We build packaging and assembly machines, place them with our customers and pay for their repairs ourselves.
For the short linear axes we need a closed-loop stepper motor with a lead screw for its shaft, a nut on it, and its fieldbus drive built on.

1. Volume is 5,000 a year. We aim at €170 each, delivered.
2. Thrust is 265 N (27 kg) either way at 45 mm/s for half of the time, and half that thrust at 90 mm/s.
3. As a reserve for starts, the motor holds 1.8 N m and gives 1.1 N m at 500 rpm.
4. Stroke is 72 mm. Our carriage guides the nut and keeps it from turning. Carriage play is 0.2 mm at most, and position is read in steps of 0.01 mm or finer.
5. It bolts to a NEMA 23 face: 38.1 mm pilot, 1.6 mm high, and four 5 mm holes on a 47.14 mm square.
6. Room, plugs included: 110 mm in front of that face and 115 mm behind it; 80 mm from the axis on the connector side and 32 mm on the other three.
7. Mass is 1.6 kg at most.
8. Motor supply is 48 V DC (20 to 50 V), 100 W an axis. A separate 24 V supply stays on when the emergency stop cuts the first, and the position reading must then be kept.
9. EtherCAT runs from axis to axis on ordinary RJ45 leads. There are five 24 V inputs, an alarm output and a brake-relay output, and a micro-USB B service port. Fitters connect supply and switch wires without crimping. A 30 N tug on the switch cable does no harm.
10. A jammed carriage does no damage.
11. It works in dry halls at 5 to 40 °C, IP20, without forced air.
12. Nut, screw and electronics can each be replaced without opening the motor.

**Design reasoning**

**Thrust, speed and the lead of the screw**

The lead decides motor speed, nut wear and whether a load sinks. I take a rolled 3/8-16 ACME screw with four starts, so the lead is 4 × 1.5875 = 6.35 mm. The two speeds become 425 and 850 rpm. At a friction of 0.1 the efficiency is about 68%, so 265 N asks 265 × 0.00635 / (2π × 0.68) = 0.39 N m.

The nut bears on 21.4 mm of thread, about 266 mm² of flank, so the pressure is 1 MPa. At 425 rpm the flanks slide at 0.2 m/s, which makes 0.2 MPa m/s. Greased acetal with PTFE bears about 0.4.

A two-start screw would sink less readily, but 45 mm/s would then take 850 rpm and load the nut to 0.39 MPa m/s, which leaves nothing for wear. Four starts win. The price is a screw further from locking itself, so an upright load sinks more readily without current.

The nut has no preload spring. Its axial play on the screw is 0.12 mm, and the brief allows 0.2 mm at the carriage.

**A motor that fits behind the plate**

The rotor has two sections. Each is two toothed cores round an axially magnetised ring, 22.5 mm long. One section would give roughly half of the 1.8 N m. A third, with its spacer, would add 23.5 mm to a unit that already ends 103.9 mm behind the face, and break the 115 mm limit.

Eight stator poles with six teeth each face 50 rotor teeth. Each phase has four coils of 30 turns and carries 2.8 A. I estimate 0.5 N m an ampere; both phases together give √2 × 0.5 × 2.8 = 1.98 N m, less saturation.

The air gap is 0.1 mm. Lapping would allow half of that and more torque, but the price aim decides for a honed bore and a ground rotor. The gap then depends on the caps. Each centres in the 34 mm bore on a register with 0.03 mm of play, turned in one chucking with its bearing seat. The shaft is stainless 303, which is practically non-magnetic, so it doesn't short the ring magnets.

**One bearing for all the thrust**

A 6001 in the front cap takes the thrust both ways. A threaded retainer clamps its outer ring and a lock nut its inner ring. The rear 608 floats against a wave washer, so heat and the stack's tolerance can't jam it.

At 1.8 N m the screw could push 1.8 × 2π × 0.68 / 0.00635 = 1.2 kN. I allow the front bearing 590 N, so the controller's current limit keeps a steady jam at 325 N. The screw's tip stays free: as a free column of 105 mm on its 7.8 mm root it buckles only above 7.5 kN.

**A screw that isn't the motor shaft**

Rolling the thread on the motor shaft would save a joint, but a worn screw would then cost a motor. So the screw is bought, with a 7 mm pilot and an M6 stud, and is screwed and bonded into the shaft. Heat frees it. Its length follows from the stroke and the room in front. A 100 mm screw would end 2 mm inside the nut at 72 mm: limit switches would have no room to act in, and a nut that overran would run off and drop an upright load. So the screw is 105 mm long, and a 13 mm steel disc on its tip, held by an M3 screw, is the end stop. The nut has 3 mm to spare at either end of the stroke. Jammed against the disc, it drags at the M3 screw with about 325 × 0.15 × 0.0052 = 0.25 N m, in the sense that loosens it; a locking patch and 1 N m of tightening hold it.

**Electronics round the corner**

Stacking both large boards behind the motor, plugs rearward, is the obvious layout. The drive board's rear face is at 94.8 mm; another board, a 12 mm header and a 10 mm plug end at 118.4 mm before any gap between the boards. That is too long.

So the interface board lies beside the motor under a side panel, and of the two only the drive board lies across the rear. This leaves the rear face free for cooling. A 2 mm silicone pad, squeezed to 1.6 mm, passes the bridges' heat to a die-cast cover with eleven fins.

The housing is moulded in PC-ABS, which insulates the boards and forms their posts. Its side part hangs from the collar behind the motor, so gussets thicken the root. Brass sleeves take the fixing screws' clamp off the 2.5 mm floor.

**Wires and plugs**

Fitters get a ten-pole spring-clamp plug for the switches and a four-pole screw plug for the supplies. Both have locking screws, for a switch plug held by its contacts alone may pull out at a 30 N tug. The interface board's two front posts stand 22 mm behind the face, just clear of the switch header's flange. Two RJ45 jacks stand between the plugs, and the micro-USB port sits on the drive board.

Inside, a four-core phase lead leaves the motor through a silicone grommet, and a six-core encoder lead crosses it at right angles, about 4 mm clear. Both plug into the drive board's edges. A 24-pin link joins the large boards, with a 0.5 mm gap so that the drive board rests on its posts. No cable crosses a moving joint.

A magnet in the shaft's end faces an angle sensor giving 4,000 counts a turn. The 24 V rail keeps sensor and controller alive.

**Processes at 5,000 a year**

Each motor takes 108 stator and 80 rotor sheets, close to a million a year, so they are stamped and locked in the die. The first sheet of each pack has holes where the others have pegs, which parts it from the pack before. The caps and cover are die-cast in A380; the caps are turned only where something seats or a ring screws in. Insulators and housing are injection moulded; shaft, retainer, lock nut and end stop are turned. Screw, nut, bearings, magnets and connectors are bought.

**Assembly and repair**

The rotor stands on a hexagon key. The front cap with its bearing is pressed on, then lock nut and retainer are tightened. Stator, washer and rear cap follow, and four tie screws from the front, their heads 0.2 mm below the mounting face. Then come the lead screw, encoder, housing, drive board and cover. The nut goes on over the tip, the end stop follows while a spanner on the screw's flats holds it, and the outer plugs come last.

For repairs, six screws free the cover. The panel film lies dry on it and can stay in place.

**Check against the brief**

The model doesn't yet have the stronger front bearing and nut that this list asks for before release.

- Price: not costed. Parts, tooling, assembly and delivery must be added up against €170 before release. The honed gap, bought screw and nut, stamped packs and cast caps serve it.
- Thrust and speed: 0.39 N m against 1.1 at 500 rpm, and 0.2 against about 0.5 at 1,000 rpm. Met by calculation on 48 V; the higher speed on 20 V and the nut's life are to be tested.
- Torque: about 1.9 N m holding and just over 1.1 N m at 500 rpm are estimates for 48 V with little margin. To be tested. On 20 V the input's 3 A bring 60 W, too little for 58 W at the shaft and the losses, so the 1.1 N m is missed there. The buyer must say whether starts need it at that voltage; if so, winding and supply input must change. The current limit against jams leaves only about 0.5 N m of the motor's torque, so the controller raises the limit for the duration of a start that needs more.
- Stroke: met at 72 mm, with 3 mm more at either end before the nut meets the retainer or the end stop. The machine's limit switches must act and halt the axis within those 3 mm. If one fails, the nut jams against the stop. At the current limit's 325 N it stays on the screw, and so does an upright load. Whether the stop's screw also holds after a blow at speed, or with the limit raised for a start, is open: see the jam below.
- Play: 0.12 mm in the nut, plus the front bearing's own and the nut's wear, for which 0.08 mm is left. To be tested.
- Position steps: met, 6.35 / 4,000 = 0.0016 mm.
- NEMA 23 face: met, with a 38.1 mm pilot 1.6 mm high and four 5 mm holes on a 47.14 mm square.
- Room: met for the unit with its own plugs: 109.4 mm in front, 103.9 behind, 70.6 to the plugs' releases and 29 on the other sides. The RJ45 jacks end at 64 mm, so a network plug with a moulded boot usually passes 80 mm. Missed with such leads. Flat jacks would need a new panel and interface board, so a question to the buyer before release: can the machine leave more room beside the jacks?
- Mass: about 1.35 kg by estimate, of which the bare motor is 1.05. To be weighed.
- Power: 58 W at the shaft and up to 26 W in the hot copper leave 16 W for iron and drive. To be tested.
- Supplies, kept position, EtherCAT, inputs, outputs and service port: provided for; to be tested.
- Wiring without crimping: met by the spring and screw clamps.
- 30 N tug: I estimate 27 MPa at the housing's root with the cover off. Two M2.5 screws hold the switch plug in its header. To be tested.
- Jam: missed. Protection rests on the current limit, which can't hold back the rotor's own momentum when the carriage hits something hard at speed. With the limit raised for a start, a jam can also pass 1.2 kN: at half the friction the efficiency is about 81%, and 1.98 N m pushes 1.98 × 2π × 0.81 / 0.00635 = 1.6 kN, 2.7 times the front bearing's 590 N. Before release, bearing and nut must be chosen for that load and for the blow, still to be worked out from the rotor's inertia, and the end stop's screw checked against both; this may lengthen the front cap. To be tested.
- IP20: met; even an empty jack's mouth, 11.9 mm wide, stops the 12.5 mm test ball. Heat: the winding may reach about 125 °C at holding current, and its insulators are good for 130 °C. To be tested at 40 °C.
- Repair: met for nut and electronics, to be tested for the screw. The nut unscrews once the end stop is off. For the interface board the housing comes off and its barrier film is renewed. A screw change is slow: the encoder magnet covers the key socket that holds the shaft, so drive board, encoder board and magnet come out first. The magnet is bonded, so it is renewed and the encoder calibrated again.

An upright load creeps down after an emergency stop, and sinks freely when both supplies are dead. Such an axis needs a brake or counterweight in the machine.

design.py (build123d, millimetres) builds the pieces and their assembly, and ends with product, the parts list, where each made piece names the folder of its shop programs. Its other words: bodies: what moves as one, the first standing still; joins: how the copies of a body hold; joints: a tree, each at 0 in the pose drawn; stops: copies that meet at the end of a range; couples: gears, screws, belts and cables; cables: drawn only; order: each copy with the way it comes from, and how far; show: about six seconds of the product at work; stands: false if it is held, hung or bolted down; mounted: what a wall, door or bench holds; part_of: the larger machine; in_place: wound, tied or threaded where it sits; yearly: how many are made in a year; spec: the ratings, loads, sizes and flows of such a product; lead: screwed in along its way; drives: what moves each axis; tools: tool points with their payload. Part 1 of 3:

FILE: design.py
"""NEMA 23 closed-loop hybrid stepper with a lead screw for its shaft and a fieldbus drive built on.

Round pieces and housings are built with z along the motor's axis, toward the fins, and their
connector side at -x. A name that ends in _AT is a distance behind the mounting face.
"""
import math
from functools import cache

from build123d import *


# Motor frame; the mounting face is NEMA 23 (ICS 16)
FRAME = 56.4
FLANGE_T, FLANGE_R = 5, 2.5
MOUNT_SQUARE, MOUNT_D = 47.14, 5  # NEMA 23 holes
PILOT_D, PILOT_H = 38.1, 1.6  # NEMA 23 pilot
RELIEF, RELIEF_R, RELIEF_EDGE_R = 19, 4.5, 1.5  # corners relieved for the mounting screws
CAP_L, STACK_L = 11, 54
STACK_AT, REAR_CAP_AT, MOTOR_L = CAP_L, CAP_L + STACK_L, 2 * CAP_L + STACK_L
CAP_DRAFT, CORE_DRAFT, CAST_R = 1.2, 3, 0.5
TIE_X, TIE_Y, TIE_L = 24, 16, 70
TIE_NOTCH_W, TIE_NOTCH_H = 7.4, 2.6
M3, M3_CLEAR, M25, M25_CLEAR = 3, 3.4, 2.5, 2.7
LEAD_IN = 0.4

# Inside of the caps
CAP_ROOM, FRONT_ROOM_H, REAR_ROOM_H, CAP_ROOM_R = 25, 7.8, 9, 3
HUB_D, HUB_STEP = 34.8, 0.3
REGISTER_H, REGISTER_PLAY = 2.5, 0.03
FRONT_LIP_D, REAR_LIP_D = 24, 16
SPIGOT_D, SPIGOT_WALL, SPIGOT_H = 36, 2, 1.7
BOSS_D, BOSS_THREAD, BOSS_DRILL = 5.6, 5.1, 5.85
LEAD_SLOT_W, LEAD_SLOT_L, LEAD_SLOT_R = 5.9, 14, 1.5  # the phase plug passes through it
GROMMET_SQUEEZE, GROMMET_FLANGE_W, GROMMET_FLANGE_L, GROMMET_FLANGE_T = 0.2, 4, 17, 1.2
PHASE_WIRE_D, SIGNAL_WIRE_D = 1.3, 0.8  # AWG 22 and AWG 28

# Stator
# The dies gauge the strip and stack each pack to its length, not to a count: it is right within half a sheet.
SHEET = 0.5
STATOR_SHEETS = round(STACK_L / SHEET)
LOCKS, LOCK_PEG_D, LOCK_PEG_H = 4, 2, 0.25  # half-sheared pegs, which the die presses into the pits of the sheet below
STATOR_LOCK_R, ROTOR_LOCK_R = 26, 11.5
POLES, POLE_TEETH, POLE_W = 8, 6, 5.4
BORE, SHOE, YOKE = 34, 18.6, 24.2  # shoe and yoke: from the axis to the slot's flats
SLOT_MOUTH, SLOT_R = 1.8, 1.2
GROOVE_W, GROOVE_H = 1.35, 0.8
LINER, LINER_PLAY, LINER_DRAFT = 0.95, 0.05, 0.5
LINER_L = STACK_L / 2 - 0.2
RIM_OUT, RIM_H, FLAG_H = 24.5, 4.8, 6.5  # the terminal board lies on the flags, 2 above the coil ends
COIL_CLEAR, COIL_BUILD, COIL_WIRE = 1.25, 3.6, 0.56  # six layers of five turns
PHASE_OHMS, PHASE_AMPS = 1.16, 2.8
COIL_R = (SHOE + YOKE) / 2
WRAP_R, WRAP_POST_D = 24.6, 2.6  # a post in the outer corner of each slot
WRAP_PIN_D, WRAP_PIN_L, WRAP_PIN_SUNK, WRAP_PIN_TIGHT = 1, 6, 3, 0.02
WRAP_PEG_D, WRAP_PEG_H = 1.2, 2.7

# Rotor
ROTOR_TEETH = 50
AIR_GAP = 0.1  # between honed bore and ground rotor; a lapped motor has half of it
CORE_SHEETS = 20
CORE_L = CORE_SHEETS * SHEET
MAGNET_D, MAGNET_T = 31, 2.5
RING_D, RING_T = 18, 1
SECTION_L = 2 * CORE_L + MAGNET_T
ROTOR_GAP = 1  # to the front cap's register; the rear has more room, for the packs' lengths add up there
ROTOR_AT = STACK_AT + REGISTER_H + ROTOR_GAP
BOND = 0.05  # play of a bonded seat, on the diameter
KEY_W, KEY_H, KEYSEAT_H = 3, 1.2, 1.5

# Bearings and what clamps them
FRONT_BEARING = dict(bore=12, ring=17.1, outside=28, width=8)  # 6001-2Z, takes the thrust both ways
REAR_BEARING = dict(bore=8, ring=12.5, outside=22, width=7)  # 608-2Z, floats
FRONT_BEARING_AT, REAR_BEARING_AT = 4, 64
SHOULDER_AT = FRONT_BEARING_AT + FRONT_BEARING["width"]
SEAT_TIGHT, SEAT_SLIP, RACE_PLAY = 0.006, 0.02, 0.03  # k5 shafts, H7 front bore, G7 floating bore
WAVE_OD, WAVE_ID, WAVE_T, WAVE_FREE_H, WAVE_H = 21.6, 17.8, 0.3, 1.8, 1.2  # 17 to 51 N over the 0.3 each way of stack and caps
FINE_PITCH = 1  # retainer and lock nut are short, as bearing nuts are: three turns bear 12 kN, ten times the stall thrust
RETAINER_D, RETAINER_BORE, RETAINER_L = 30, 18.5, FRONT_BEARING_AT + PILOT_H
RETAINER_NOSE_D, RETAINER_NOSE_L, RETAINER_RECESS = 27.6, 1.4, 0.6
PIN_HOLE_D, PIN_HOLE_R, PIN_HOLE_H = 2.5, 11.7, 2.5
UNDERCUT_W, UNDERCUT_AT = 1.6, 2.9
LOCK_NUT_AF, LOCK_NUT_L = 15, 4

# Lead screw: rolled 3/8-16 ACME, four starts, right hand, cut to length and sold with a pilot, a stud, two flats and a tapped tip
SCREW_D, SCREW_L = 9.525, 105
PITCH, STARTS, FLANK = 25.4 / 16, 4, 29
LEAD = PITCH * STARTS
ROOT_D, ROOT_W, TIP_CHAMFER = 7.8, 0.6, 1
JOURNAL_D, JOURNAL_L, JOURNAL_PLAY = 7, 14, 0.02
M6, TAIL_L, TAIL_NECK_D, TAIL_NECK_L = 6, 11, 4.6, 2
FLATS_AF, FLATS_L = 7, 4.4
STOP_D, STOP_T, STOP_SCREW_L, STOP_THREAD, STOP_DRILL = 13, 2, 8, 7, 8.5  # a disc on the tip keeps the nut on; it passes through the carriage

# Motor shaft
STUD_AT, SHAFT_END_AT = -1, 74.3
STUD_ROOT_D, COLLAR_D = 10.6, 14.5
PRESS_LEAD_H, PRESS_LEAD_L = 0.25, 0.6
SOCKET_AT = STUD_AT + JOURNAL_L + 0.5
SOCKET_THREAD, SOCKET_DRILL = 12, 14
HOLD_AF, HOLD_H, HOLD_DRILL_D, HOLD_DRILL_H = 4, 5, 4.1, 6.5  # a hexagon key holds the shaft while lock nut and screw are tightened
SENSOR_MAGNET_D, SENSOR_MAGNET_T, SENSOR_POCKET_H = 6, 2.5, 2  # 1.45 from the sensor, within 0.35

# Nut: the screw maker's three-lobed flange nut
NUT_D, NUT_L, NUT_EDGE_R = 15.9, 25.4, 1.8
NUT_FLANGE_D, NUT_FLANGE_T, NUT_FLAT = 31.8, 4.8, 10.4
NUT_LOBES, NUT_HOLE_D, NUT_HOLE_CIRCLE = 3, 3.5, 22.2
NUT_BORE, NUT_MAJOR, NUT_ROOT_W, NUT_RECESS_D, NUT_RECESS_H = 8.1, 9.8, 0.59, 10.2, 4  # 0.12 of backlash
NUT_AT, NUT_TURN = -4.6, -100
STROKE = 72

# Drive housing
SEAM_AT, NOSE_AT, BACK_AT = 84, 14.5, 99.5
COLLAR_W, COLLAR_R = 58, 4.5
PANEL_X, TUB_RIM_X, TUB_W = -57, -28.8, 52.4
NOSE_R, TUB_EDGE_R = 10, 3.5
RAIL_H, RAIL_R, RAIL_Y = 1.3, 2, 22  # a round rail runs along each side of the panel
WALL, PANEL_WALL, COLLAR_FLOOR = 1.8, 2, 2.5
SLEEVE_D, SLEEVE_BORE = 4.6, 3.3  # brass takes the screws' clamp, not the floor
GUSSET_X, GUSSET_Y, KNEE_R = -39, 22.8, 3  # the side housing's root
TUB_DRAFT, COLLAR_DRAFT = 0.6, 1
COLLAR_L = SEAM_AT - MOTOR_L
CORNER_SCREW, PANEL_SCREW = 25, (-54.3, 22.7)
COLUMN_R, PANEL_COLUMN_R, PANEL_BOSS_R, PANEL_BOSS_L = 3.2, 4.2, 3, 11
PEG_X, PEG_Y, PEG_D, PEG_H, PEG_PAD_R = 10, 25.3, 3.4, 5.5, 3.2
PILOT_HOLE_D, POST_HOLE_D, COLLAR_HOLE_H, PANEL_HOLE_H = 2.4, 2, 6.6, 9.1
POST_D, POSTS = 5.2, ((22, 17.8), (68, 19.7))  # station and height; the jacks pass between the rear pair
POST_HOLE_H, POST_CORE_D = 7.2, 2.8  # the drive board's posts are cored from the motor's side
LEAD_WAY_W, LEAD_WAY_L = 11, 13
MOULD_PLAY, WINDOW_PLAY, OVERLAY_PLAY = 0.3, 0.3, 0.3
FILM, OVERLAY_W, OVERLAY_R, OVERLAY_AT, OVERLAY_END_AT = 0.4, 40, 3.5, 18.5, 97.5

# Finned cover
COVER_L, COVER_EDGE_R, COVER_DRAFT = BACK_AT - SEAM_AT, 1, 1.5
COVER_WALL, COVER_FLOOR, COVER_CORE_DRAFT = 2, 2.2, 2.6
HEAD_RECESS_R, HEAD_RECESS_H = 3.2, 2.4
FINS, FIN_PITCH, FIN_ROOT, FIN_TIP = 11, 4, 2.3, 1.5
FIN_H, FIN_LOW_H, FIN_SLOPE = 4.4, 2, 3.5
FIN_FROM, FIN_TO = -49.5, 23
RAMP_H, RAMP_L = 1, 2.5  # lifts the overlay's tail as the cover goes on
PAD_U, PAD_L, PAD_W, PAD_T, PAD_GAP = 14.2, 16, 38, 2, 1.6  # behind the bridges and brake resistors, clear of solder pins and screws

# Boards. u and v lie in a board, v upward.
PCB = 1.6
INTERFACE_W, DRIVE_W = 46, 42
INTERFACE_X, INTERFACE_FROM, INTERFACE_TO, INTERFACE_R = -47.5, 18.5, 88.9, 7
DRIVE_AT, DRIVE_FROM, DRIVE_STEP, DRIVE_TO, DRIVE_NECK_W = 93.2, -20.5, 47.5, 54, 34
DRIVE_HOLES = [(u, side * v) for u, v in ((-17, 17.6), (26, 10.4)) for side in (-1, 1)]
DRIVE_HOLE_D = 2.9  # the link places the board, and the screws follow
INTERFACE_HOLES = [(u, side * v) for u, v in POSTS for side in (-1, 1)]
ENCODER_D, ENCODER_SCREW_R, ENCODER_BOSS_H = 35, 14, 2
TERMINAL_T, TERMINAL_OUT, TERMINAL_BORE = 0.8, 24.3, 37.2
PIN_OUT = 2.8  # a connector's pins reach so far below its seat

# I/O terminal: ten poles, 2.5 mm, spring clamp, with the power terminal's locking screws
IO_POLES, IO_PITCH, IO_AT = 10, 2.5, 29.5
IO_HEADER = dict(front=-4.1, back=3.5, width=35.4, height=10.1)
IO_PLUG = dict(front=-9, back=3.2, width=25.8, height=12)
IO_NOSE = dict(length=5, width=24.8, height=6)
IO_WIRE_U, IO_BUTTON_U, IO_TEST_U = 0.4, -2.4, -7.8
IO_BUTTON_L, IO_BUTTON_W, IO_BUTTON_H = 2.3, 2.1, 4
IO_PIN_D, IO_CAGE_H, IO_SLEEVE_L = 1, 5, 5
IO_LOCK_V = 15.15

# RJ45 jacks; the mouth is 8P8C to IEC 60603-7
JACK_AT, JACK_PITCH = 43.1, 17
JACK_L, JACK_W, JACK_H, SHIELD_T = 17.1, 16.5, 16.5, 0.25
MOUTH_U, MOUTH_H = -2.4, 12.5
MOUTH_STEPS = ((6.9, 11.9), (8.6, 6.3), (10.3, 4.1))  # length from the contact side, and width
LAMP_U, LAMP_V, LAMP_L, LAMP_W, LAMP_H = 6.4, 5.1, 2.2, 3.3, 3
FOLD_SLIT_W, FOLD_SLIT_L, LATCH_NOTCH_H = 0.6, 8.5, 1.5

# Power terminal: four poles, 5.08 mm, with locking screws
POWER_POLES, POWER_PITCH, POWER_AT = 4, 5.08, 79.3
POWER_HEADER = dict(front=-4.8, back=3.8, width=30.5, height=12)
POWER_PLUG = dict(front=-11, back=4.1, width=20.5, height=10)
POWER_NOSE = dict(length=5.6, width=20, height=8.3)
POWER_PIN_D = 1.2
LOCK_V, EAR_L, EAR_H = 2.5 * POWER_PITCH, 5.4, 9.5
LOCK_HEAD_D, LOCK_HEAD_H, LOCK_L = 3.8, 2, 12
CAGE_U, CAGE_L, CAGE_W, CAGE_H, CAGE_Z = -0.6, 4.6, 3.8, 5, 5.8

# Service port: micro-USB B
USB_W, USB_T, USB_L, USB_MOUTH_U = 7.5, 2.6, 5, 55.5
USB_WINDOW_W, USB_WINDOW_L = 8.3, 3.8
USB_AT = DRIVE_AT - USB_T / 2

# Plugs inside
LINK_POLES, LINK_PITCH, LINK_SOCKET_H, LINK_BAR, LINK_PIN_L = 12, 2, 4.3, 1.5, 4
LINK_GAP = 0.5  # the drive board seats on its posts, never on the link
LINK_AT = DRIVE_AT - LINK_SOCKET_H - LINK_GAP - LINK_BAR - LINK_PITCH
LINK_U = -INTERFACE_X - PCB - LINK_PITCH
PHASE_PITCH, PHASE_U, PHASE_SOCKET_L, PHASE_WIRE_Z, PHASE_PLUG_OUT = 2.5, -10.3, 9.2, 3.4, 1.5
SIGNAL_POLES, SIGNAL_PITCH, SIGNAL_SOCKET_H, SIGNAL_PLUG_H = 6, 1.5, 4.5, 5.8
SIGNAL_V_ENCODER, SIGNAL_V_DRIVE, SIGNAL_WIRE_Z = -10, 17, 2
PLUG_GRIP = 0.04  # interference of pins and plugs that hold by friction

AXIS_Z = COLLAR_W / 2
BASE = (Align.CENTER, Align.CENTER, Align.MIN)
HANG = (Align.CENTER, Align.CENTER, Align.MAX)


def tan(degrees):
    return math.tan(math.radians(degrees))


def row(count, pitch):
    return [(k - (count - 1) / 2) * pitch for k in range(count)]


def turned(x, y, degrees):
    c, s = math.cos(math.radians(degrees)), math.sin(math.radians(degrees))
    return x * c - y * s, x * s + y * c


def at_pole(k, radius, side=0):
    """The poles are counted from the connector side; a slot lies at each half."""
    return turned(radius, side, 180 + 360 / POLES * k)


def level(z):
    return Plane.XY.offset(z)


TIE_HOLES = [turned(TIE_X, TIE_Y, 90 * k) for k in range(4)]
HOUSING_HOLES = [turned(TIE_X, -TIE_Y, 90 * k) for k in range(4)]
MOUNT_HOLES = [turned(MOUNT_SQUARE / 2, MOUNT_SQUARE / 2, 90 * k) for k in range(4)]
CORNER_HOLES = [turned(CORNER_SCREW, CORNER_SCREW, 90 * k) for k in range(4)]
PANEL_HOLES = [(PANEL_SCREW[0], side * PANEL_SCREW[1]) for side in (1, -1)]
PEGS = [(-PEG_X, PEG_Y), (PEG_X, -PEG_Y)]
DRIVE_POSTS = [(-u, v) for u, v in DRIVE_HOLES]
ENCODER_HOLES = [turned(ENCODER_SCREW_R, 0, angle) for angle in (45, 225)]
ENCODER_BOARD_HOLES = [(-x, y) for x, y in ENCODER_HOLES]  # its top faces the motor
STATOR_LOCKS, ROTOR_LOCKS = [[turned(r, 0, 360 / LOCKS * k) for k in range(LOCKS)] for r in (STATOR_LOCK_R, ROTOR_LOCK_R)]
WRAP_POSTS = [at_pole(k + 0.5, WRAP_R) for k in range(POLES)]
WRAP_PINS, WRAP_PEGS = WRAP_POSTS[::2], WRAP_POSTS[1::4]
LEAD_HOLES = [at_pole(0, COIL_R, side) for side in row(4, PHASE_PITCH)]

# Solder pins of the connectors, about each one's origin, in the order of their numbers
IO_PINS = [(0, v) for v in row(IO_POLES, IO_PITCH)]
POWER_PINS = [(0, v) for v in row(POWER_POLES, POWER_PITCH)]
JACK_PINS = [(1.27 * (-1) ** k - 3.5, v) for k, v in enumerate(row(8, 1.27))] + [(6.4, v) for v in (-6.35, -3.81, 3.81, 6.35)]
JACK_TABS = [(1.5, -7.2), (1.5, 7.2)]
LINK_PINS = [(u, v) for v in row(LINK_POLES, LINK_PITCH) for u in row(2, LINK_PITCH)]
PHASE_PINS = [(0, v) for v in row(4, PHASE_PITCH)]
SIGNAL_PINS = [(u, 0) for u in row(SIGNAL_POLES, SIGNAL_PITCH)]
JACKS = [(JACK_AT, v) for v in row(2, JACK_PITCH)]
DRILLS = dict(io=1.2, power=1.4, jack=0.9, tab=1.3, link=0.8, phase=1, signal=0.7, wrap=1.3, peg=1.3, lead=1)


# ---------------------------------------------------------------- outlines


def body_outline():
    """The motor's section behind the flange."""
    with BuildSketch() as outline:
        Rectangle(FRAME, FRAME)
        with GridLocations(FRAME, FRAME, 2, 2):
            RectangleRounded(FRAME - 2 * RELIEF, FRAME - 2 * RELIEF, RELIEF_R, mode=Mode.SUBTRACT)
        fillet([v for v in outline.vertices() if max(abs(v.X), abs(v.Y)) > FRAME / 2 - 0.01], RELIEF_EDGE_R)
    return outline.sketch


def octagon(flat, corner_r=0):
    with BuildSketch() as outline:
        RegularPolygon(flat, POLES, major_radius=False, rotation=180 / POLES)
        if corner_r:
            fillet(outline.vertices(), corner_r)
    return outline.sketch


def slot_outline(inset, corner_r, mouth=0):
    """The winding slot between the poles at 0 and 45 degrees, less a lining; mouth opens it to the bore."""
    half = 180 / POLES
    side = [(SHOE + inset, POLE_W / 2 + inset), (YOKE - inset, POLE_W / 2 + inset)]
    lower = [turned(u, v, -half) for u, v in side]
    inner, outer = (SHOE + inset) / math.cos(math.radians(half)), (YOKE - inset) / math.cos(math.radians(half))
    with BuildSketch() as outline:
        Polygon((inner, 0), *lower, (outer, 0), *[(x, -y) for x, y in reversed(lower)], align=None)
        fillet([v for v in outline.vertices() if v.X > inner + 0.5 or abs(v.Y) > 0.5], corner_r)
        if mouth:
            with Locations((BORE / 2 - 1, 0)):
                Rectangle(inner + 2 - BORE / 2, mouth, align=(Align.MIN, Align.CENTER))
    return outline.sketch.rotate(Axis.Z, half)


def thread_groove(root_d, mouth_d, root_w):
    """One turn of one ACME groove, starting on +x at z = 0."""
    mouth_w = root_w + abs(mouth_d - root_d) * tan(FLANK / 2)
    with BuildSketch(Plane.XZ) as section:
        Polygon((root_d / 2, -root_w / 2), (mouth_d / 2, -mouth_w / 2), (mouth_d / 2, mouth_w / 2), (root_d / 2, root_w / 2), align=None)
    return Solid.sweep(section.sketch.face(), Wire([Edge.make_helix(LEAD, LEAD, SCREW_D / 2)]), is_frenet=True)


def drafted(outline, plane, height, angle):
    """The outline, laid on the plane and extruded with draft: it narrows on its way, or widens if the angle is negative."""
    solids = []
    for face in outline.faces():
        with BuildPart() as body:
            extrude(plane * face, height, dir=plane.z_dir)
            draft([f for f in body.faces() if abs(f.normal_at().dot(plane.z_dir)) < 0.5], plane, angle if height > 0 else -angle)
        solids += body.solids()
    return Part(solids)


def circles(d, places):
    with BuildSketch() as outline, Locations(*places):
        Circle(d / 2)
    return outline.sketch


def square(width, corner_r):
    with BuildSketch() as outline:
        RectangleRounded(width, width, corner_r)
    return outline.sketch


def half_section(*points):
    """Radius and height of each corner of a turned piece."""
    with BuildSketch(Plane.XZ) as section:
        Polygon(*points, align=None)
    return section.sketch


# ---------------------------------------------------------------- motor: caps


def cap_room(face_z, depth, way):
    """The ring-shaped room for the coil ends, cored from the cap's inner face; way is +1 or -1 along z."""
    with BuildPart() as room:
        add(drafted(octagon(CAP_ROOM, CAP_ROOM_R), level(face_z), way * depth, CORE_DRAFT))
        hub = half_section((0, face_z), (HUB_D / 2, face_z), (HUB_D / 2 + depth * tan(CORE_DRAFT), face_z + way * depth), (0, face_z + way * depth))
        revolve(hub, Axis.Z, mode=Mode.SUBTRACT)
        fillet(room.faces().sort_by(Axis.Z)[-1 if way > 0 else 0].edges(), 1)
    return room.part


def register(face_z, way):
    """The end of a cap's hub, which centres in the stator's bore; way points into the stator."""
    r, end, step = (BORE - REGISTER_PLAY) / 2, face_z + way * REGISTER_H, face_z - way * HUB_STEP
    with BuildPart() as hub:
        revolve(half_section((0, step), (r, step), (r, end - way * LEAD_IN), (r - LEAD_IN, end), (0, end)), Axis.Z)
    return hub.part


def tie_notches():
    """Seats of the tie screws' heads, which break through the flange's edge."""
    with BuildSketch() as notches, PolarLocations(0, 4), Locations((TIE_X + TIE_NOTCH_W / 2, TIE_Y)):
        SlotCenterToCenter(TIE_NOTCH_W, TIE_NOTCH_W - 0.4)
    with BuildPart() as seats:
        for notch in drafted(notches.sketch, level(TIE_NOTCH_H), -TIE_NOTCH_H - 1, -4).solids():
            add(notch.fillet(CAST_R, notch.edges().group_by(Axis.Z)[-1]))
    return seats.part


def front_bore():
    """Radius and height along the front cap's bore: retainer thread, undercut, bearing seat and lip."""
    thread, seat, lip, end = RETAINER_D / 2, FRONT_BEARING["outside"] / 2, FRONT_LIP_D / 2, CAP_L + REGISTER_H
    step = UNDERCUT_AT + UNDERCUT_W
    return [(thread + 0.3, -PILOT_H), (thread, 0.3 - PILOT_H), (thread, UNDERCUT_AT), (thread + 0.1, UNDERCUT_AT), (thread + 0.1, step),
            (seat + LEAD_IN, step), (seat, step + LEAD_IN), (seat, SHOULDER_AT), (lip, SHOULDER_AT), (lip, end)]


def front_cap_skin():
    with BuildPart() as skin:
        add(drafted(square(FRAME, FLANGE_R), level(0), FLANGE_T, CAP_DRAFT))
        add(drafted(body_outline(), level(0), CAP_L, CAP_DRAFT))
    return skin.part


def make_front_cap():
    with BuildPart() as cap:
        add(front_cap_skin())
        Cylinder(PILOT_D / 2, PILOT_H, align=HANG)
        chamfer(cap.edges().group_by(Axis.Z)[0], LEAD_IN)
        add(cap_room(CAP_L, FRONT_ROOM_H, -1), mode=Mode.SUBTRACT)
        with Locations((0, 0, CAP_L)):
            Cylinder(HUB_D / 2 + 1, HUB_STEP, align=HANG, mode=Mode.SUBTRACT)
        add(register(CAP_L, 1))
        revolve(half_section((0, -PILOT_H), *front_bore(), (0, CAP_L + REGISTER_H)), Axis.Z, mode=Mode.SUBTRACT)
        add(tie_notches(), mode=Mode.SUBTRACT)
        with Locations(*TIE_HOLES):
            Cylinder(M3_CLEAR / 2, CAP_L, align=BASE, mode=Mode.SUBTRACT)
        with Locations(*MOUNT_HOLES):
            Cylinder(MOUNT_D / 2, FLANGE_T, align=BASE, mode=Mode.SUBTRACT)
    return cap.part


def rear_bore():
    """Radius and height along the rear cap's bore: the floating bearing's seat and the wave washer's floor."""
    seat, floor = (REAR_BEARING["outside"] + SEAT_SLIP) / 2, REAR_BEARING_AT - REAR_CAP_AT + REAR_BEARING["width"] + WAVE_H
    return [(seat + LEAD_IN, -REGISTER_H), (seat, LEAD_IN - REGISTER_H), (seat, floor), (REAR_LIP_D / 2, floor), (REAR_LIP_D / 2, CAP_L)]


def lead_slot_outline(grown=0):
    with BuildSketch() as slot, Locations((-COIL_R, 0)):
        RectangleRounded(LEAD_SLOT_W + 2 * grown, LEAD_SLOT_L + 2 * grown, LEAD_SLOT_R + grown)
    return slot.sketch


def lead_slot():
    return drafted(lead_slot_outline(), level(CAP_L), REAR_ROOM_H - CAP_L - 1, -CORE_DRAFT)


def rear_cap_skin():
    with BuildPart() as skin:
        add(drafted(body_outline(), level(0), CAP_L, CAP_DRAFT))
        chamfer(skin.edges().group_by(Axis.Z)[-1], LEAD_IN)
        r, top = SPIGOT_D / 2, CAP_L + SPIGOT_H  # the spigot centres the drive housing
        revolve(half_section((r - SPIGOT_WALL, CAP_L), (r, CAP_L), (r - 0.1, top - LEAD_IN), (r - LEAD_IN, top), (r - SPIGOT_WALL + 0.2, top)), Axis.Z)
        with Locations(*[(x, y, CAP_L) for x, y in ENCODER_HOLES]):
            Cone(BOSS_D / 2 + 0.2, BOSS_D / 2, ENCODER_BOSS_H, align=BASE)
    return skin.part


def make_rear_cap():
    with BuildPart() as cap:
        add(rear_cap_skin())
        add(cap_room(0, REAR_ROOM_H, 1), mode=Mode.SUBTRACT)
        Cylinder(HUB_D / 2 + 1, HUB_STEP, align=BASE, mode=Mode.SUBTRACT)
        add(register(0, -1))
        revolve(half_section((0, -REGISTER_H), *rear_bore(), (0, CAP_L)), Axis.Z, mode=Mode.SUBTRACT)
        add(lead_slot(), mode=Mode.SUBTRACT)
        with Locations(*TIE_HOLES, *HOUSING_HOLES):
            Cylinder(M3 / 2, CAP_L, align=BASE, mode=Mode.SUBTRACT)
        with Locations(*[(x, y, CAP_L + ENCODER_BOSS_H) for x, y in ENCODER_HOLES]):
            Cylinder(M25 / 2, BOSS_THREAD, align=HANG, mode=Mode.SUBTRACT)
            Cylinder((M25 - 0.45) / 2, BOSS_DRILL, align=HANG, mode=Mode.SUBTRACT)
    return cap.part


def make_grommet():
    """Squeezed in the rear cap's slot, it grips the phase lead; its flange takes a pull. z = 0 lies on the cap's floor."""
    length = CAP_L - REAR_ROOM_H
    with BuildPart() as grommet:
        add(drafted(lead_slot_outline(GROMMET_SQUEEZE), level(length), -length, -CORE_DRAFT))
        chamfer(grommet.edges().group_by(Axis.Z)[-1], LEAD_IN)
        with BuildSketch(), Locations((-COIL_R, 0)):
            RectangleRounded(GROMMET_FLANGE_W, GROMMET_FLANGE_L, 1)
        extrude(amount=-GROMMET_FLANGE_T)
        with Locations(*LEAD_HOLES):
            Hole(PHASE_WIRE_D / 2)
    return grommet.part


def make_retainer():
    """Threaded ring that clamps the front bearing's outer ring; z = 0 is its outer face."""
    r, bore, nose, step = RETAINER_D / 2, RETAINER_BORE / 2, RETAINER_NOSE_D / 2, RETAINER_L - RETAINER_NOSE_L
    recess = FRONT_LIP_D / 2
    with BuildPart() as ring:
        revolve(half_section((bore, 0), (r - 0.6, 0), (r, 0.6), (r, step - 0.6), (r - 0.6, step), (nose, step), (nose, RETAINER_L),
                             (recess, RETAINER_L), (recess, RETAINER_L - RETAINER_RECESS), (bore, RETAINER_L - RETAINER_RECESS)), Axis.Z)
        with PolarLocations(PIN_HOLE_R, 2):  # for a face pin spanner
            Cylinder(PIN_HOLE_D / 2, PIN_HOLE_H, align=BASE, mode=Mode.SUBTRACT)
    return ring.part


def make_lock_nut():
    with BuildPart() as nut:
        with BuildSketch():
            RegularPolygon(LOCK_NUT_AF / 2, 6, major_radius=False)
        extrude(amount=LOCK_NUT_L)
        flat, bore = LOCK_NUT_AF / 2 - 0.1, FRONT_BEARING["bore"] / 2
        revolve(half_section((bore, 0), (flat, 0), (flat + 1.5, 0.9), (flat + 1.5, LOCK_NUT_L), (bore, LOCK_NUT_L)), Axis.Z, mode=Mode.INTERSECT)
    return nut.part


# ---------------------------------------------------------------- motor: stator


def stator_bore(stock=0):
    """The bore with the grooves between the pole teeth, which have the rotor's pitch."""
    with BuildSketch() as bore:
        Circle(BORE / 2 - stock)
        for pole in range(POLES):
            angles = row(POLE_TEETH - 1, 360 / ROTOR_TEETH)
            with Locations(*[Rot(0, 0, pole * 360 / POLES + angle) * Pos(BORE / 2 - GROOVE_H / 2, 0) for angle in angles]):
                SlotOverall(3 * GROOVE_H, GROOVE_W)
    return bore.sketch


def lamination(outline, locks, pierced=False):
    """One sheet of a pack. The first is pierced where the others have a pit above and a peg below, which parts it from the pack before."""
    with BuildPart() as sheet:
        extrude(outline, SHEET)
        with Locations(*[(x, y, SHEET) for x, y in locks]):
            Cylinder(LOCK_PEG_D / 2, SHEET if pierced else LOCK_PEG_H, align=HANG, mode=Mode.SUBTRACT)
        if not pierced:
            with Locations(*locks):
                Cylinder(LOCK_PEG_D / 2, LOCK_PEG_H, align=HANG)
    return sheet.part


def stator_outline():
    with BuildSketch() as outline:
        add(body_outline())
        add(stator_bore(), mode=Mode.SUBTRACT)
        with PolarLocations(0, POLES):
            add(slot_outline(0, SLOT_R, SLOT_MOUTH), mode=Mode.SUBTRACT)
        with Locations(*TIE_HOLES):
            Circle(M3_CLEAR / 2, mode=Mode.SUBTRACT)
    return outline.sketch


def make_stator_lamination():
    return lamination(stator_outline(), STATOR_LOCKS)


def make_stator_end_lamination():
    return lamination(stator_outline(), STATOR_LOCKS, pierced=True)


def liner_blanks():
    with BuildPart() as liners, PolarLocations(0, POLES):
        add(drafted(slot_outline(LINER_PLAY, 1.2), level(0), -LINER_L, LINER_DRAFT))
    return liners.part


def liner_windows():
    """The room for the wire in each slot, open to the bore for the winding needle; the post runs down its outer corner as a rib."""
    top = FLAG_H + 0.5
    inset = LINER_PLAY + LINER - top * tan(LINER_DRAFT)
    with BuildSketch() as window:
        add(slot_outline(inset, 0.5, SLOT_MOUTH + 0.3))
        with Locations(turned(WRAP_R, 0, 180 / POLES)):
            Circle(WRAP_POST_D / 2 - 0.1, mode=Mode.SUBTRACT)
    with BuildPart() as windows, PolarLocations(0, POLES):
        add(drafted(window.sketch, level(top), -top - LINER_L, LINER_DRAFT))
    return windows.part


def make_insulator():
    """Lines half the length of every slot and carries the coil ends, the wrap pins and the terminal board; z = 0 lies on the stack."""
    with BuildPart() as insulator:
        add(drafted(octagon(RIM_OUT, CAP_ROOM_R - 0.5), level(0), RIM_H, LINER_DRAFT))
        add(drafted(octagon(YOKE - LINER + 0.1, 1), level(LINER), RIM_H, -LINER_DRAFT), mode=Mode.SUBTRACT)  # trough for the coil ends
        add(drafted(octagon(SHOE + LINER - 0.05), level(0), FLAG_H, LINER_DRAFT))  # flags that keep the wire off the rotor
        add(drafted(octagon(SHOE - 0.2), level(0), FLAG_H, -LINER_DRAFT), mode=Mode.SUBTRACT)
        add(drafted(circles(WRAP_POST_D, WRAP_POSTS), level(0), RIM_H, LINER_DRAFT))
        add(liner_blanks())
        add(liner_windows(), mode=Mode.SUBTRACT)
        with Locations(*[(x, y, RIM_H) for x, y in WRAP_PEGS]):
            Cylinder(WRAP_PEG_D / 2, WRAP_PEG_H, align=BASE)
        chamfer(insulator.edges().group_by(Axis.Z)[-1], 0.2)
        with Locations(*[(x, y, RIM_H) for x, y in WRAP_PINS]):
            Cylinder((WRAP_PIN_D - WRAP_PIN_TIGHT) / 2, WRAP_PIN_SUNK, align=HANG, mode=Mode.SUBTRACT)
    return insulator.part


def make_wrap_pin():
    """The winder wraps one end of a phase round it; z = 0 is its foot, whose knurl bites into the post and is drawn smooth"""
    with BuildPart() as pin:
        Cylinder(WRAP_PIN_D / 2, WRAP_PIN_L, align=BASE)
        chamfer(pin.edges().filter_by(GeomType.CIRCLE), 0.3)
    return pin.part


def make_coil():
    """Wound round the pole on +x; z = 0 is the middle of the stack. Its turns are drawn as one body"""
    width, length = POLE_W + 2 * COIL_CLEAR, STACK_L + 2 * LINER
    with BuildPart() as coil:
        with BuildSketch(Plane.YZ.offset(SHOE + COIL_CLEAR)):
            RectangleRounded(width + 2 * COIL_BUILD, length + 2 * COIL_BUILD, COIL_BUILD + 0.2)
            RectangleRounded(width, length, 0.2, mode=Mode.SUBTRACT)
        extrude(amount=YOKE - SHOE - 2 * COIL_CLEAR)
    return coil.part


# ---------------------------------------------------------------- motor: rotor, screw and nut


def rotor_rim(stock=0):
    radius = BORE / 2 - AIR_GAP
    with BuildSketch() as rim:
        Circle(radius + stock)
        with PolarLocations(radius + GROOVE_H / 2, ROTOR_TEETH, start_angle=90 / ROTOR_TEETH):
            SlotOverall(3 * GROOVE_H, GROOVE_W, mode=Mode.SUBTRACT)
    return rim.sketch


def rotor_outline():
    """The key stands a quarter pitch off a tooth, so that a core turned over is half a pitch out of step."""
    seat = (FRONT_BEARING["bore"] + BOND) / 2
    with BuildSketch() as outline:
        add(rotor_rim())
        Circle(seat, mode=Mode.SUBTRACT)
        with Locations((seat, 0)):
            RectangleRounded(2 * KEY_H, KEY_W - BOND, 0.3)
    return outline.sketch


def make_rotor_lamination():
    return lamination(rotor_outline(), ROTOR_LOCKS)


def make_rotor_end_lamination():
    """Its deeper holes show which way up a core lies: they face the screw on a north core, the rear on a south core."""
    return lamination(rotor_outline(), ROTOR_LOCKS, pierced=True)


def make_rotor_magnet():
    with BuildPart() as magnet:
        Cylinder(MAGNET_D / 2, MAGNET_T, align=BASE)
        Hole((FRONT_BEARING["bore"] + 2 * BOND) / 2)
    return magnet.part


def make_rotor_ring():
    """Parts the rotor's two sections."""
    with BuildPart() as ring:
        Cylinder(RING_D / 2, RING_T, align=BASE)
        Hole((FRONT_BEARING["bore"] + BOND) / 2)
        chamfer(ring.edges().group_by(Axis.Z)[0], 0.3)
    return ring.part


def shaft_outline():
    """Radius and station along the shaft: M12 x 1 stud, bearing seat, collar, rotor seat, the rear bearing's shoulder, rear journal."""
    seat, rear, root = FRONT_BEARING["bore"] / 2, (REAR_BEARING["bore"] + SEAT_TIGHT) / 2, STUD_ROOT_D / 2
    front, step = seat + SEAT_TIGHT / 2, UNDERCUT_AT + UNDERCUT_W
    return [(root, STUD_AT), (seat, STUD_AT + seat - root), (seat, UNDERCUT_AT), (root, UNDERCUT_AT), (root, step),
            (front - PRESS_LEAD_H, step), (front, step + PRESS_LEAD_L), (front, SHOULDER_AT), (COLLAR_D / 2, SHOULDER_AT), (COLLAR_D / 2, ROTOR_AT),
            (seat, ROTOR_AT), (seat, REAR_BEARING_AT - LEAD_IN), (seat - LEAD_IN, REAR_BEARING_AT), (rear, REAR_BEARING_AT),
            (rear, SHAFT_END_AT - PRESS_LEAD_L), (rear - PRESS_LEAD_H, SHAFT_END_AT)]


def make_motor_shaft():
    """The lead screw goes into its front end once the motor is built; z = 0 lies in the mounting face."""
    bore, core, pocket = JOURNAL_D / 2, (M6 - 1) / 2, (SENSOR_MAGNET_D + BOND) / 2
    floor = SHAFT_END_AT - SENSOR_POCKET_H
    socket = [(0, SOCKET_AT + SOCKET_DRILL), (core, SOCKET_AT + SOCKET_DRILL), (core, SOCKET_AT + SOCKET_THREAD), (M6 / 2, SOCKET_AT + SOCKET_THREAD),
              (M6 / 2, SOCKET_AT), (bore, SOCKET_AT), (bore, STUD_AT + LEAD_IN), (bore + LEAD_IN * tan(30), STUD_AT)]
    with BuildPart() as shaft:
        revolve(half_section(*socket, *shaft_outline(), (pocket, SHAFT_END_AT), (pocket, floor), (0, floor)), Axis.Z)
        with BuildSketch(level(floor)):
            RegularPolygon(HOLD_AF / 2, 6, major_radius=False)
        extrude(amount=-HOLD_H, mode=Mode.SUBTRACT)
        with Locations((0, 0, floor)):
            Cylinder(HOLD_DRILL_D / 2, HOLD_DRILL_H, align=HANG, mode=Mode.SUBTRACT)
        with BuildSketch(Plane.YZ.offset(FRONT_BEARING["bore"] / 2 - KEYSEAT_H)), Locations((0, (ROTOR_AT + REAR_BEARING_AT) / 2)):
            SlotCenterToCenter(REAR_BEARING_AT - ROTOR_AT, KEY_W, rotation=90)
        extrude(amount=COLLAR_D, mode=Mode.SUBTRACT)
    return shaft.part


def make_lead_screw():
    """Its shoulder seats on the shaft's end; z = 0 lies in the mounting face."""
    r, tip, journal = SCREW_D / 2, -SCREW_L, (JOURNAL_D - JOURNAL_PLAY) / 2
    neck, end = STUD_AT + JOURNAL_L, STUD_AT + JOURNAL_L + TAIL_L
    core = (M3 - 0.5) / 2
    tapped = [(0, tip + STOP_DRILL), (core, tip + STOP_DRILL), (core, tip + STOP_THREAD), (M3 / 2, tip + STOP_THREAD), (M3 / 2, tip)]
    groove = thread_groove(ROOT_D, SCREW_D + 0.3, ROOT_W)
    with BuildPart() as screw:
        revolve(half_section(*tapped, (r - TIP_CHAMFER, tip), (r, tip + TIP_CHAMFER), (r, STUD_AT), (journal, STUD_AT), (journal, neck - LEAD_IN),
                             (journal - LEAD_IN, neck), (TAIL_NECK_D / 2, neck), (TAIL_NECK_D / 2, neck + TAIL_NECK_L), (M6 / 2, neck + TAIL_NECK_L + 0.7),
                             (M6 / 2, end - 0.7), (TAIL_NECK_D / 2, end), (0, end)), Axis.Z)
        with PolarLocations(0, STARTS), Locations(*[(0, 0, tip + k * LEAD) for k in range(-1, math.ceil(SCREW_L / LEAD))]):
            add(groove, mode=Mode.SUBTRACT)
        with Locations(*[(side * (FLATS_AF + SCREW_D) / 2, 0, STUD_AT) for side in (-1, 1)]):
            Box(SCREW_D, SCREW_D, FLATS_L, align=HANG, mode=Mode.SUBTRACT)
    return screw.part


def make_end_stop():
    """Keeps the nut on the lead screw; z = 0 lies on the screw's tip."""
    with BuildPart() as stop:
        Cylinder(STOP_D / 2, STOP_T, align=HANG)
        chamfer(stop.edges().filter_by(GeomType.CIRCLE), 0.3)
        Hole(M3_CLEAR / 2)
    return stop.part


def nut_flange():
    with BuildSketch() as flange:
        Circle(NUT_FLANGE_D / 2)
        RegularPolygon(NUT_FLAT, NUT_LOBES, major_radius=False, mode=Mode.INTERSECT)
    return flange.sketch


def make_nut():
    """z = 0 is the flange's face toward the motor."""
    r, bore = NUT_D / 2, NUT_BORE / 2
    groove = thread_groove(NUT_MAJOR, NUT_BORE - 0.3, NUT_ROOT_W)
    with BuildPart() as nut:
        revolve(half_section((NUT_RECESS_D / 2, 0), (r, 0), (r, -NUT_L), (bore, -NUT_L), (bore, -NUT_RECESS_H), (NUT_RECESS_D / 2, -NUT_RECESS_H)), Axis.Z)
        fillet(nut.edges().group_by(Axis.Z)[0].sort_by(SortBy.LENGTH)[-1], NUT_EDGE_R)
        with Locations(*[(0, 0, -k * PITCH) for k in range(-1, round((NUT_L + LEAD) / PITCH) + STARTS)]):
            add(groove, mode=Mode.SUBTRACT)
        with BuildSketch():
            add(nut_flange())
            Circle(r - 1, mode=Mode.SUBTRACT)
        extrude(amount=-NUT_FLANGE_T)
        with BuildSketch(), PolarLocations(NUT_HOLE_CIRCLE / 2, NUT_LOBES):
            Circle(NUT_HOLE_D / 2)
        extrude(amount=-NUT_FLANGE_T, mode=Mode.SUBTRACT)
    return nut.part


# ---------------------------------------------------------------- drive housing and cover


def panel_plane(x, piece_at=MOTOR_L):
    """A plane parallel to the panel, facing out, for a piece at that station: u is the distance behind the mounting face."""
    return Plane(origin=(x, 0, -piece_at), x_dir=(0, 0, 1), z_dir=(-1, 0, 0))


def tub_plan(inset=0, end_at=SEAM_AT):
    """The side housing seen from the panel: it narrows by its draft to a nose with round corners."""
    def half(at):
        return TUB_W / 2 - inset - (SEAM_AT - at) * tan(TUB_DRAFT)
    nose = NOSE_AT + inset
    with BuildSketch() as plan:
        Polygon((nose, -half(nose)), (end_at, -half(end_at)), (end_at, half(end_at)), (nose, half(nose)), align=None)
        fillet(plan.vertices().group_by(Axis.X)[0], NOSE_R - inset)
    return plan.sketch


def overlay_plan(play=0):
    with BuildSketch() as plan:
        with Locations(((OVERLAY_AT + OVERLAY_END_AT) / 2, 0)):
            Rectangle(OVERLAY_END_AT - OVERLAY_AT + 2 * play, OVERLAY_W + 2 * play)
        fillet(plan.vertices().group_by(Axis.X)[0], OVERLAY_R + play)
        fillet(plan.vertices().group_by(Axis.X)[-1], 0.5 + play)
    return plan.sketch


def panel_windows(power_end_at):
    """One window for the I/O header and both jacks, one for the power header."""
    play = WINDOW_PLAY
    with BuildSketch() as windows:
        with Locations((IO_AT + IO_HEADER["front"] - play, 0)):
            Rectangle(JACK_AT - IO_AT, IO_HEADER["width"] + 2 * play, align=(Align.MIN, Align.CENTER))
        with Locations((JACK_AT - play, 0)):
            Rectangle(JACK_L + 4 * play, JACK_PITCH + JACK_W + 2 * play)
        start = POWER_AT + POWER_HEADER["front"] - play
        with Locations((start, 0)):
            Rectangle(power_end_at - start, POWER_HEADER["width"] + 2 * play, align=(Align.MIN, Align.CENTER))
        fillet(windows.vertices(), 0.3)
    return windows.sketch


def panel_corners(radius, sharper=0):
    """The panel's two rear corners, as far as that radius round their screws."""
    with BuildSketch() as corners, Locations(*[(x - radius, y + math.copysign(radius, y)) for x, y in PANEL_HOLES]):
        RectangleRounded(4 * radius, 4 * radius, radius - sharper)
    return corners.sketch


def room_outline(wall, end_x, panel_column_r=0):
    """Inside of collar and cover at their seam, with the screw columns and the pads of the pegs."""
    far = 10
    with BuildSketch() as room:
        Rectangle(COLLAR_W - 2 * wall, COLLAR_W - 2 * wall)
        Rectangle(-end_x, TUB_W - 2 * wall, align=(Align.MAX, Align.CENTER))
        for x, y in CORNER_HOLES:
            out = far if x > 0 else 0
            with Locations((x + out / 2, y + math.copysign(far / 2, y))):
                RectangleRounded(2 * COLUMN_R + out, 2 * COLUMN_R + far, COLUMN_R - 0.1, mode=Mode.SUBTRACT)
        for x, y in PEGS:
            with Locations((x, y + math.copysign(far / 2, y))):
                SlotCenterToCenter(far, 2 * PEG_PAD_R, rotation=90, mode=Mode.SUBTRACT)
        if panel_column_r:
            add(panel_corners(panel_column_r, 1), mode=Mode.SUBTRACT)
        sides = (COLLAR_W / 2 - wall, TUB_W / 2 - wall, -end_x)
        fillet([v for v in room.vertices() if any(abs(abs(c) - side) < 0.001 for c in (v.X, v.Y) for side in sides)], 1.2)
    return room.sketch


def rails(radius, from_z, to_z):
    """Bounds both rails toward the panel; outward they run into the side walls."""
    crest = PANEL_X - RAIL_H + RAIL_R - radius
    with BuildPart() as bounds:
        with BuildSketch(level(from_z)), Locations(*[(crest + TUB_W / 4, side * (RAIL_Y - radius + TUB_W / 4)) for side in (-1, 1)]):
            RectangleRounded(TUB_W / 2, TUB_W / 2, radius)
        extrude(amount=to_z - from_z)
    return bounds.part


def tub_block(panel_x):
    with BuildPart() as tub:
        extrude(panel_plane(TUB_RIM_X) * tub_plan(), TUB_RIM_X - panel_x)
        fillet(tub.faces().sort_by(Axis.X)[0].edges().sort_by(Axis.Z)[:-1], TUB_EDGE_R)
    return tub.part


def housing_skin():
    with BuildPart() as skin:
        add(tub_block(PANEL_X - RAIL_H))
        add(rails(RAIL_R, -MOTOR_L, SEAM_AT), mode=Mode.INTERSECT)
        add(tub_block(PANEL_X))
        with BuildSketch(panel_plane(TUB_RIM_X)):  # runs into the collar's corners
            add(tub_plan())
            Rectangle(2 * MOTOR_L, 2 * TUB_W, mode=Mode.SUBTRACT)
        extrude(amount=-COLLAR_R)
        add(drafted(square(COLLAR_W, COLLAR_R), level(COLLAR_L), -COLLAR_L, COLLAR_DRAFT))
    return skin.part


def tub_room():
    """Inside of the side housing, open toward the motor, with the posts for the board and the bosses of the cover's screws."""
    inner_x = PANEL_X + PANEL_WALL
    with BuildPart() as room:
        add(drafted(tub_plan(WALL - 0.1, SEAM_AT + 2), panel_plane(TUB_RIM_X), TUB_RIM_X - inner_x, TUB_DRAFT))
        fillet(room.faces().sort_by(Axis.X)[0].edges().sort_by(Axis.Z)[:-1], TUB_EDGE_R - WALL)
        with BuildSketch(Plane.XZ):  # draft between the cover's bosses
            Polygon((inner_x, COLLAR_L - PANEL_BOSS_L), (inner_x, COLLAR_L), (inner_x - PANEL_BOSS_L * tan(COLLAR_DRAFT), COLLAR_L), align=None)
        extrude(amount=PANEL_SCREW[1] - 1, both=True)
        posts, post_h = panel_plane(INTERFACE_X), INTERFACE_X - inner_x
        add(drafted(circles(POST_D, INTERFACE_HOLES), posts, post_h, -1), mode=Mode.SUBTRACT)
        add(drafted(circles(POST_HOLE_D, INTERFACE_HOLES), posts, post_h - 0.2, TUB_DRAFT))
        add(drafted(panel_corners(PANEL_BOSS_R), level(COLLAR_L), -PANEL_BOSS_L, -COLLAR_DRAFT), mode=Mode.SUBTRACT)
    return room.part


def collar_room():
    """Inside of the collar, with the holes in its floor."""
    with BuildPart() as room:
        add(drafted(room_outline(WALL, TUB_RIM_X - 6), level(COLLAR_L), COLLAR_FLOOR - COLLAR_L, COLLAR_DRAFT))
        fillet(room.edges().group_by(Axis.Z)[0], CAST_R)
        with BuildSketch():
            Circle((SPIGOT_D + MOULD_PLAY) / 2)
            with Locations((-SPIGOT_D / 2, 0)):  # way of the phase lead
                RectangleRounded(LEAD_WAY_W, LEAD_WAY_L, 2)
            with Locations(*HOUSING_HOLES):
                Circle(SLEEVE_D / 2)
        extrude(amount=COLLAR_FLOOR)
    return room.part


def screw_pilots():
    """For the cover's screws and pegs."""
    with BuildPart() as pilots:
        for holes, d, depth in ((CORNER_HOLES, PILOT_HOLE_D, COLLAR_HOLE_H), (PANEL_HOLES, PILOT_HOLE_D, PANEL_HOLE_H), (PEGS, PEG_D + MOULD_PLAY, COLLAR_HOLE_H)):
            add(drafted(circles(d, holes), level(COLLAR_L), -depth, TUB_DRAFT))
    return pilots.part


def panel_cuts():
    with BuildPart() as cuts:
        extrude(panel_plane(PANEL_X + FILM) * overlay_plan(OVERLAY_PLAY), FILM + RAIL_H)
        extrude(panel_plane(PANEL_X) * panel_windows(SEAM_AT + 1), -PANEL_WALL)
    return cuts.part


def gussets():
    """The side housing's walls thicken toward the collar, and blend into its screw columns and, in the motor's relieved corners, its floor."""
    wall = TUB_W / 2 - WALL / 2
    with BuildSketch() as plan:
        Polygon((GUSSET_X, wall), (GUSSET_X, wall - WALL / 3), (TUB_RIM_X - KNEE_R, GUSSET_Y), (TUB_RIM_X + KNEE_R, GUSSET_Y), (TUB_RIM_X + KNEE_R, wall), align=None)
        mirror(about=Plane.XZ)
    with BuildPart() as root:
        with BuildSketch(panel_plane(TUB_RIM_X)):
            add(tub_plan(end_at=MOTOR_L))
            Rectangle(2 * (MOTOR_L - KNEE_R), 2 * TUB_W, mode=Mode.SUBTRACT)
            Rectangle(2 * SEAM_AT, 2 * wall - WALL, mode=Mode.SUBTRACT)
        extrude(amount=-KNEE_R)
        add(drafted(plan.sketch, level(COLLAR_L), -PANEL_BOSS_L, -TUB_DRAFT))
        with Locations((TUB_RIM_X + KNEE_R, 0, -KNEE_R)):
            Cylinder(KNEE_R, COLLAR_W, rotation=(90, 0, 0), mode=Mode.SUBTRACT)
            Box(KNEE_R, COLLAR_W, 2 * KNEE_R, align=(Align.MIN, Align.CENTER, Align.CENTER), mode=Mode.SUBTRACT)
    return root.part


def drive_posts():
    top = DRIVE_AT - MOTOR_L
    return drafted(circles(POST_D, DRIVE_POSTS), level(top), -top, -TUB_DRAFT)


def post_cores():
    return drafted(circles(POST_CORE_D, DRIVE_POSTS), level(0), DRIVE_AT - MOTOR_L - POST_HOLE_H - WALL, COLLAR_DRAFT)

def make_housing():
    """z = 0 lies on the rear cap."""
    with BuildPart() as housing:
        add(housing_skin())
        add(tub_room(), mode=Mode.SUBTRACT)
        add(collar_room(), mode=Mode.SUBTRACT)
        add(gussets())
        add(screw_pilots(), mode=Mode.SUBTRACT)
        add(panel_cuts(), mode=Mode.SUBTRACT)
        add(drive_posts())
        add(post_cores(), mode=Mode.SUBTRACT)
        add(drafted(circles(POST_HOLE_D, DRIVE_POSTS), level(DRIVE_AT - MOTOR_L), -POST_HOLE_H, TUB_DRAFT), mode=Mode.SUBTRACT)
    return housing.part


def make_sleeve():
    """Its knurl is drawn plain"""
    with BuildPart() as sleeve:
        Cylinder((SLEEVE_D + PLUG_GRIP) / 2, COLLAR_FLOOR, align=BASE)
        chamfer(sleeve.edges().group_by(Axis.Z)[0], 0.15)
        Hole(SLEEVE_BORE / 2)
    return sleeve.part


def fin_height(y):
    return FIN_H - (FIN_H - FIN_LOW_H) * (y / row(FINS, FIN_PITCH)[-1]) ** 2


def fin(y):
    middle, length, height = (FIN_FROM + FIN_TO) / 2, FIN_TO - FIN_FROM, fin_height(y)
    with BuildPart() as rib:
        with BuildSketch(level(COVER_L)), Locations((middle, y)):
            Rectangle(length, FIN_ROOT)
        with BuildSketch(level(COVER_L + height)), Locations((middle, y)):
            Rectangle(length - 2 * FIN_SLOPE * height / FIN_H, FIN_TIP)
        loft(ruled=True)
        fillet([e for e in rib.edges() if e.center().Z > COVER_L + 0.1], 0.5)
    return rib.part


def cover_side(panel_x):
    with BuildPart() as side:
        for z in (0, COVER_L):
            with BuildSketch(level(z)):
                RectangleRounded(-panel_x, TUB_W - 2 * z * tan(COVER_DRAFT), TUB_EDGE_R, align=(Align.MAX, Align.CENTER))
        loft(ruled=True)
        fillet(side.edges().group_by(Axis.Z)[-1], COVER_EDGE_R)
    return side.part


@cache
def cover_skin():
    with BuildPart() as side_rails:
        add(cover_side(PANEL_X - RAIL_H))
        add(rails(RAIL_R, 0, COVER_L - HEAD_RECESS_H), mode=Mode.INTERSECT)
    with BuildPart() as skin:
        add(drafted(square(COLLAR_W, COLLAR_R), level(0), COVER_L, COVER_DRAFT))
        fillet(skin.edges().group_by(Axis.Z)[-1], COVER_EDGE_R)
        add(cover_side(PANEL_X))
        add(side_rails.part)
        add(drafted(panel_corners(HEAD_RECESS_R), level(COVER_L - HEAD_RECESS_H), HEAD_RECESS_H, -4), mode=Mode.SUBTRACT)
        add([fin(y) for y in row(FINS, FIN_PITCH)])
        back = max(skin.faces().filter_by(Plane.XY).filter_by_position(Axis.Z, COVER_L - 0.1, COVER_L + 0.1), key=lambda face: face.area)
        fillet([edge for root in back.inner_wires() for edge in root.edges()], CAST_R)
    return skin.part


def cover_room():
    """Inside of the cover, with the thermal pad's table, the screw holes and the notch for the service port."""
    floor, table_z = COVER_L - COVER_FLOOR, DRIVE_AT + PCB + PAD_GAP - SEAM_AT
    with BuildSketch() as table, Locations((-PAD_U, 0)):
        RectangleRounded(PAD_L + 1, PAD_W + 1, 2)
    with BuildSketch() as notch, Locations((PANEL_X, 0)):
        Rectangle(4 * COVER_WALL, USB_WINDOW_W + 1)
    with BuildPart() as room:
        add(drafted(room_outline(COVER_WALL, PANEL_X + COVER_WALL, PANEL_COLUMN_R), level(0), floor, COVER_CORE_DRAFT))
        fillet(room.edges().group_by(Axis.Z)[-1], CAST_R)
        add(drafted(table.sketch, level(table_z), floor - table_z, -20), mode=Mode.SUBTRACT)
        with Locations(*CORNER_HOLES, *PANEL_HOLES):
            Cone(M3_CLEAR / 2 + COVER_L * tan(COVER_DRAFT), M3_CLEAR / 2, COVER_L, align=BASE)
        add(drafted(notch.sketch, level(0), USB_AT + USB_WINDOW_L / 2 - SEAM_AT, COVER_CORE_DRAFT))
    return room.part


def overlay_ramp():
    floor = PANEL_X + FILM
    with BuildPart() as ramp:
        with BuildSketch(Plane.XZ):
            Polygon((floor, 0), (floor + RAMP_H, 0), (floor, RAMP_L), align=None)
        extrude(amount=OVERLAY_W / 2 + OVERLAY_PLAY, both=True)
    return ramp.part


def make_cover():
    """z = 0 lies on the housing."""
    with BuildPart() as cover:
        add(cover_skin())
        add(cover_room(), mode=Mode.SUBTRACT)
        extrude(panel_plane(PANEL_X + FILM, SEAM_AT) * overlay_plan(OVERLAY_PLAY), FILM + RAIL_H, mode=Mode.SUBTRACT)
        add(overlay_ramp(), mode=Mode.SUBTRACT)
        add(drafted(circles(PEG_D, PEGS), level(0), -PEG_H, COVER_DRAFT))
        chamfer(cover.edges().group_by(Axis.Z)[0], LEAD_IN)
    return cover.part


def make_overlay():
    with BuildPart() as film:
        with BuildSketch():
            add(overlay_plan())
            add(panel_windows(POWER_AT + POWER_HEADER["back"] + WINDOW_PLAY), mode=Mode.SUBTRACT)
            with Locations((USB_AT, 0)):
                RectangleRounded(USB_WINDOW_L, USB_WINDOW_W, 0.5, mode=Mode.SUBTRACT)
        extrude(amount=FILM)
    return film.part


def make_barrier():
    """Insulating film that closes the side housing toward the motor; the interface board's screws pass through it."""
    with BuildPart() as film:
        with BuildSketch():
            add(tub_plan(0.2, MOTOR_L - 0.3))
            with Locations(*[(MOTOR_L, side * TUB_W / 2) for side in (-1, 1)]):  # clears the gussets
                RectangleRounded(2 * KNEE_R + 0.6, TUB_W - 2 * GUSSET_Y + 1, 0.5, mode=Mode.SUBTRACT)
        extrude(amount=FILM)
        with Locations(*INTERFACE_HOLES):
            Hole(PAN_HEADS[M25][0] / 2 + 0.5)
    return film.part


def make_thermal_pad():
    with BuildPart() as pad:
        with BuildSketch():
            RectangleRounded(PAD_L, PAD_W, 2)
        extrude(amount=PAD_T)
    return pad.part


# ---------------------------------------------------------------- boards


def shifted(pins, *origins):
    return [(u + du, v + dv) for du, dv in origins for u, v in pins]


def bare_board(outline, thickness, holes):
    with BuildPart() as board:
        extrude(outline, thickness)
        for d, places in holes:
            with Locations(*places):
                Cylinder(d / 2, thickness, align=BASE, mode=Mode.SUBTRACT)
    return board.part


def interface_outline():
    with BuildSketch() as outline:
        with Locations((INTERFACE_FROM, 0)):
            Rectangle(INTERFACE_TO - INTERFACE_FROM, INTERFACE_W, align=(Align.MIN, Align.CENTER))
        fillet(outline.vertices().group_by(Axis.X)[0], INTERFACE_R)
        fillet(outline.vertices().group_by(Axis.X)[-1], 1)
    return outline.sketch


def make_interface_board():
    return bare_board(interface_outline(), PCB, [
        (M25_CLEAR, INTERFACE_HOLES), (DRILLS["io"], shifted(IO_PINS, (IO_AT, 0))), (DRILLS["power"], shifted(POWER_PINS, (POWER_AT, 0))),
        (DRILLS["jack"], shifted(JACK_PINS, *JACKS)), (DRILLS["tab"], shifted(JACK_TABS, *JACKS)), (DRILLS["link"], shifted(LINK_PINS, (LINK_AT, 0)))])
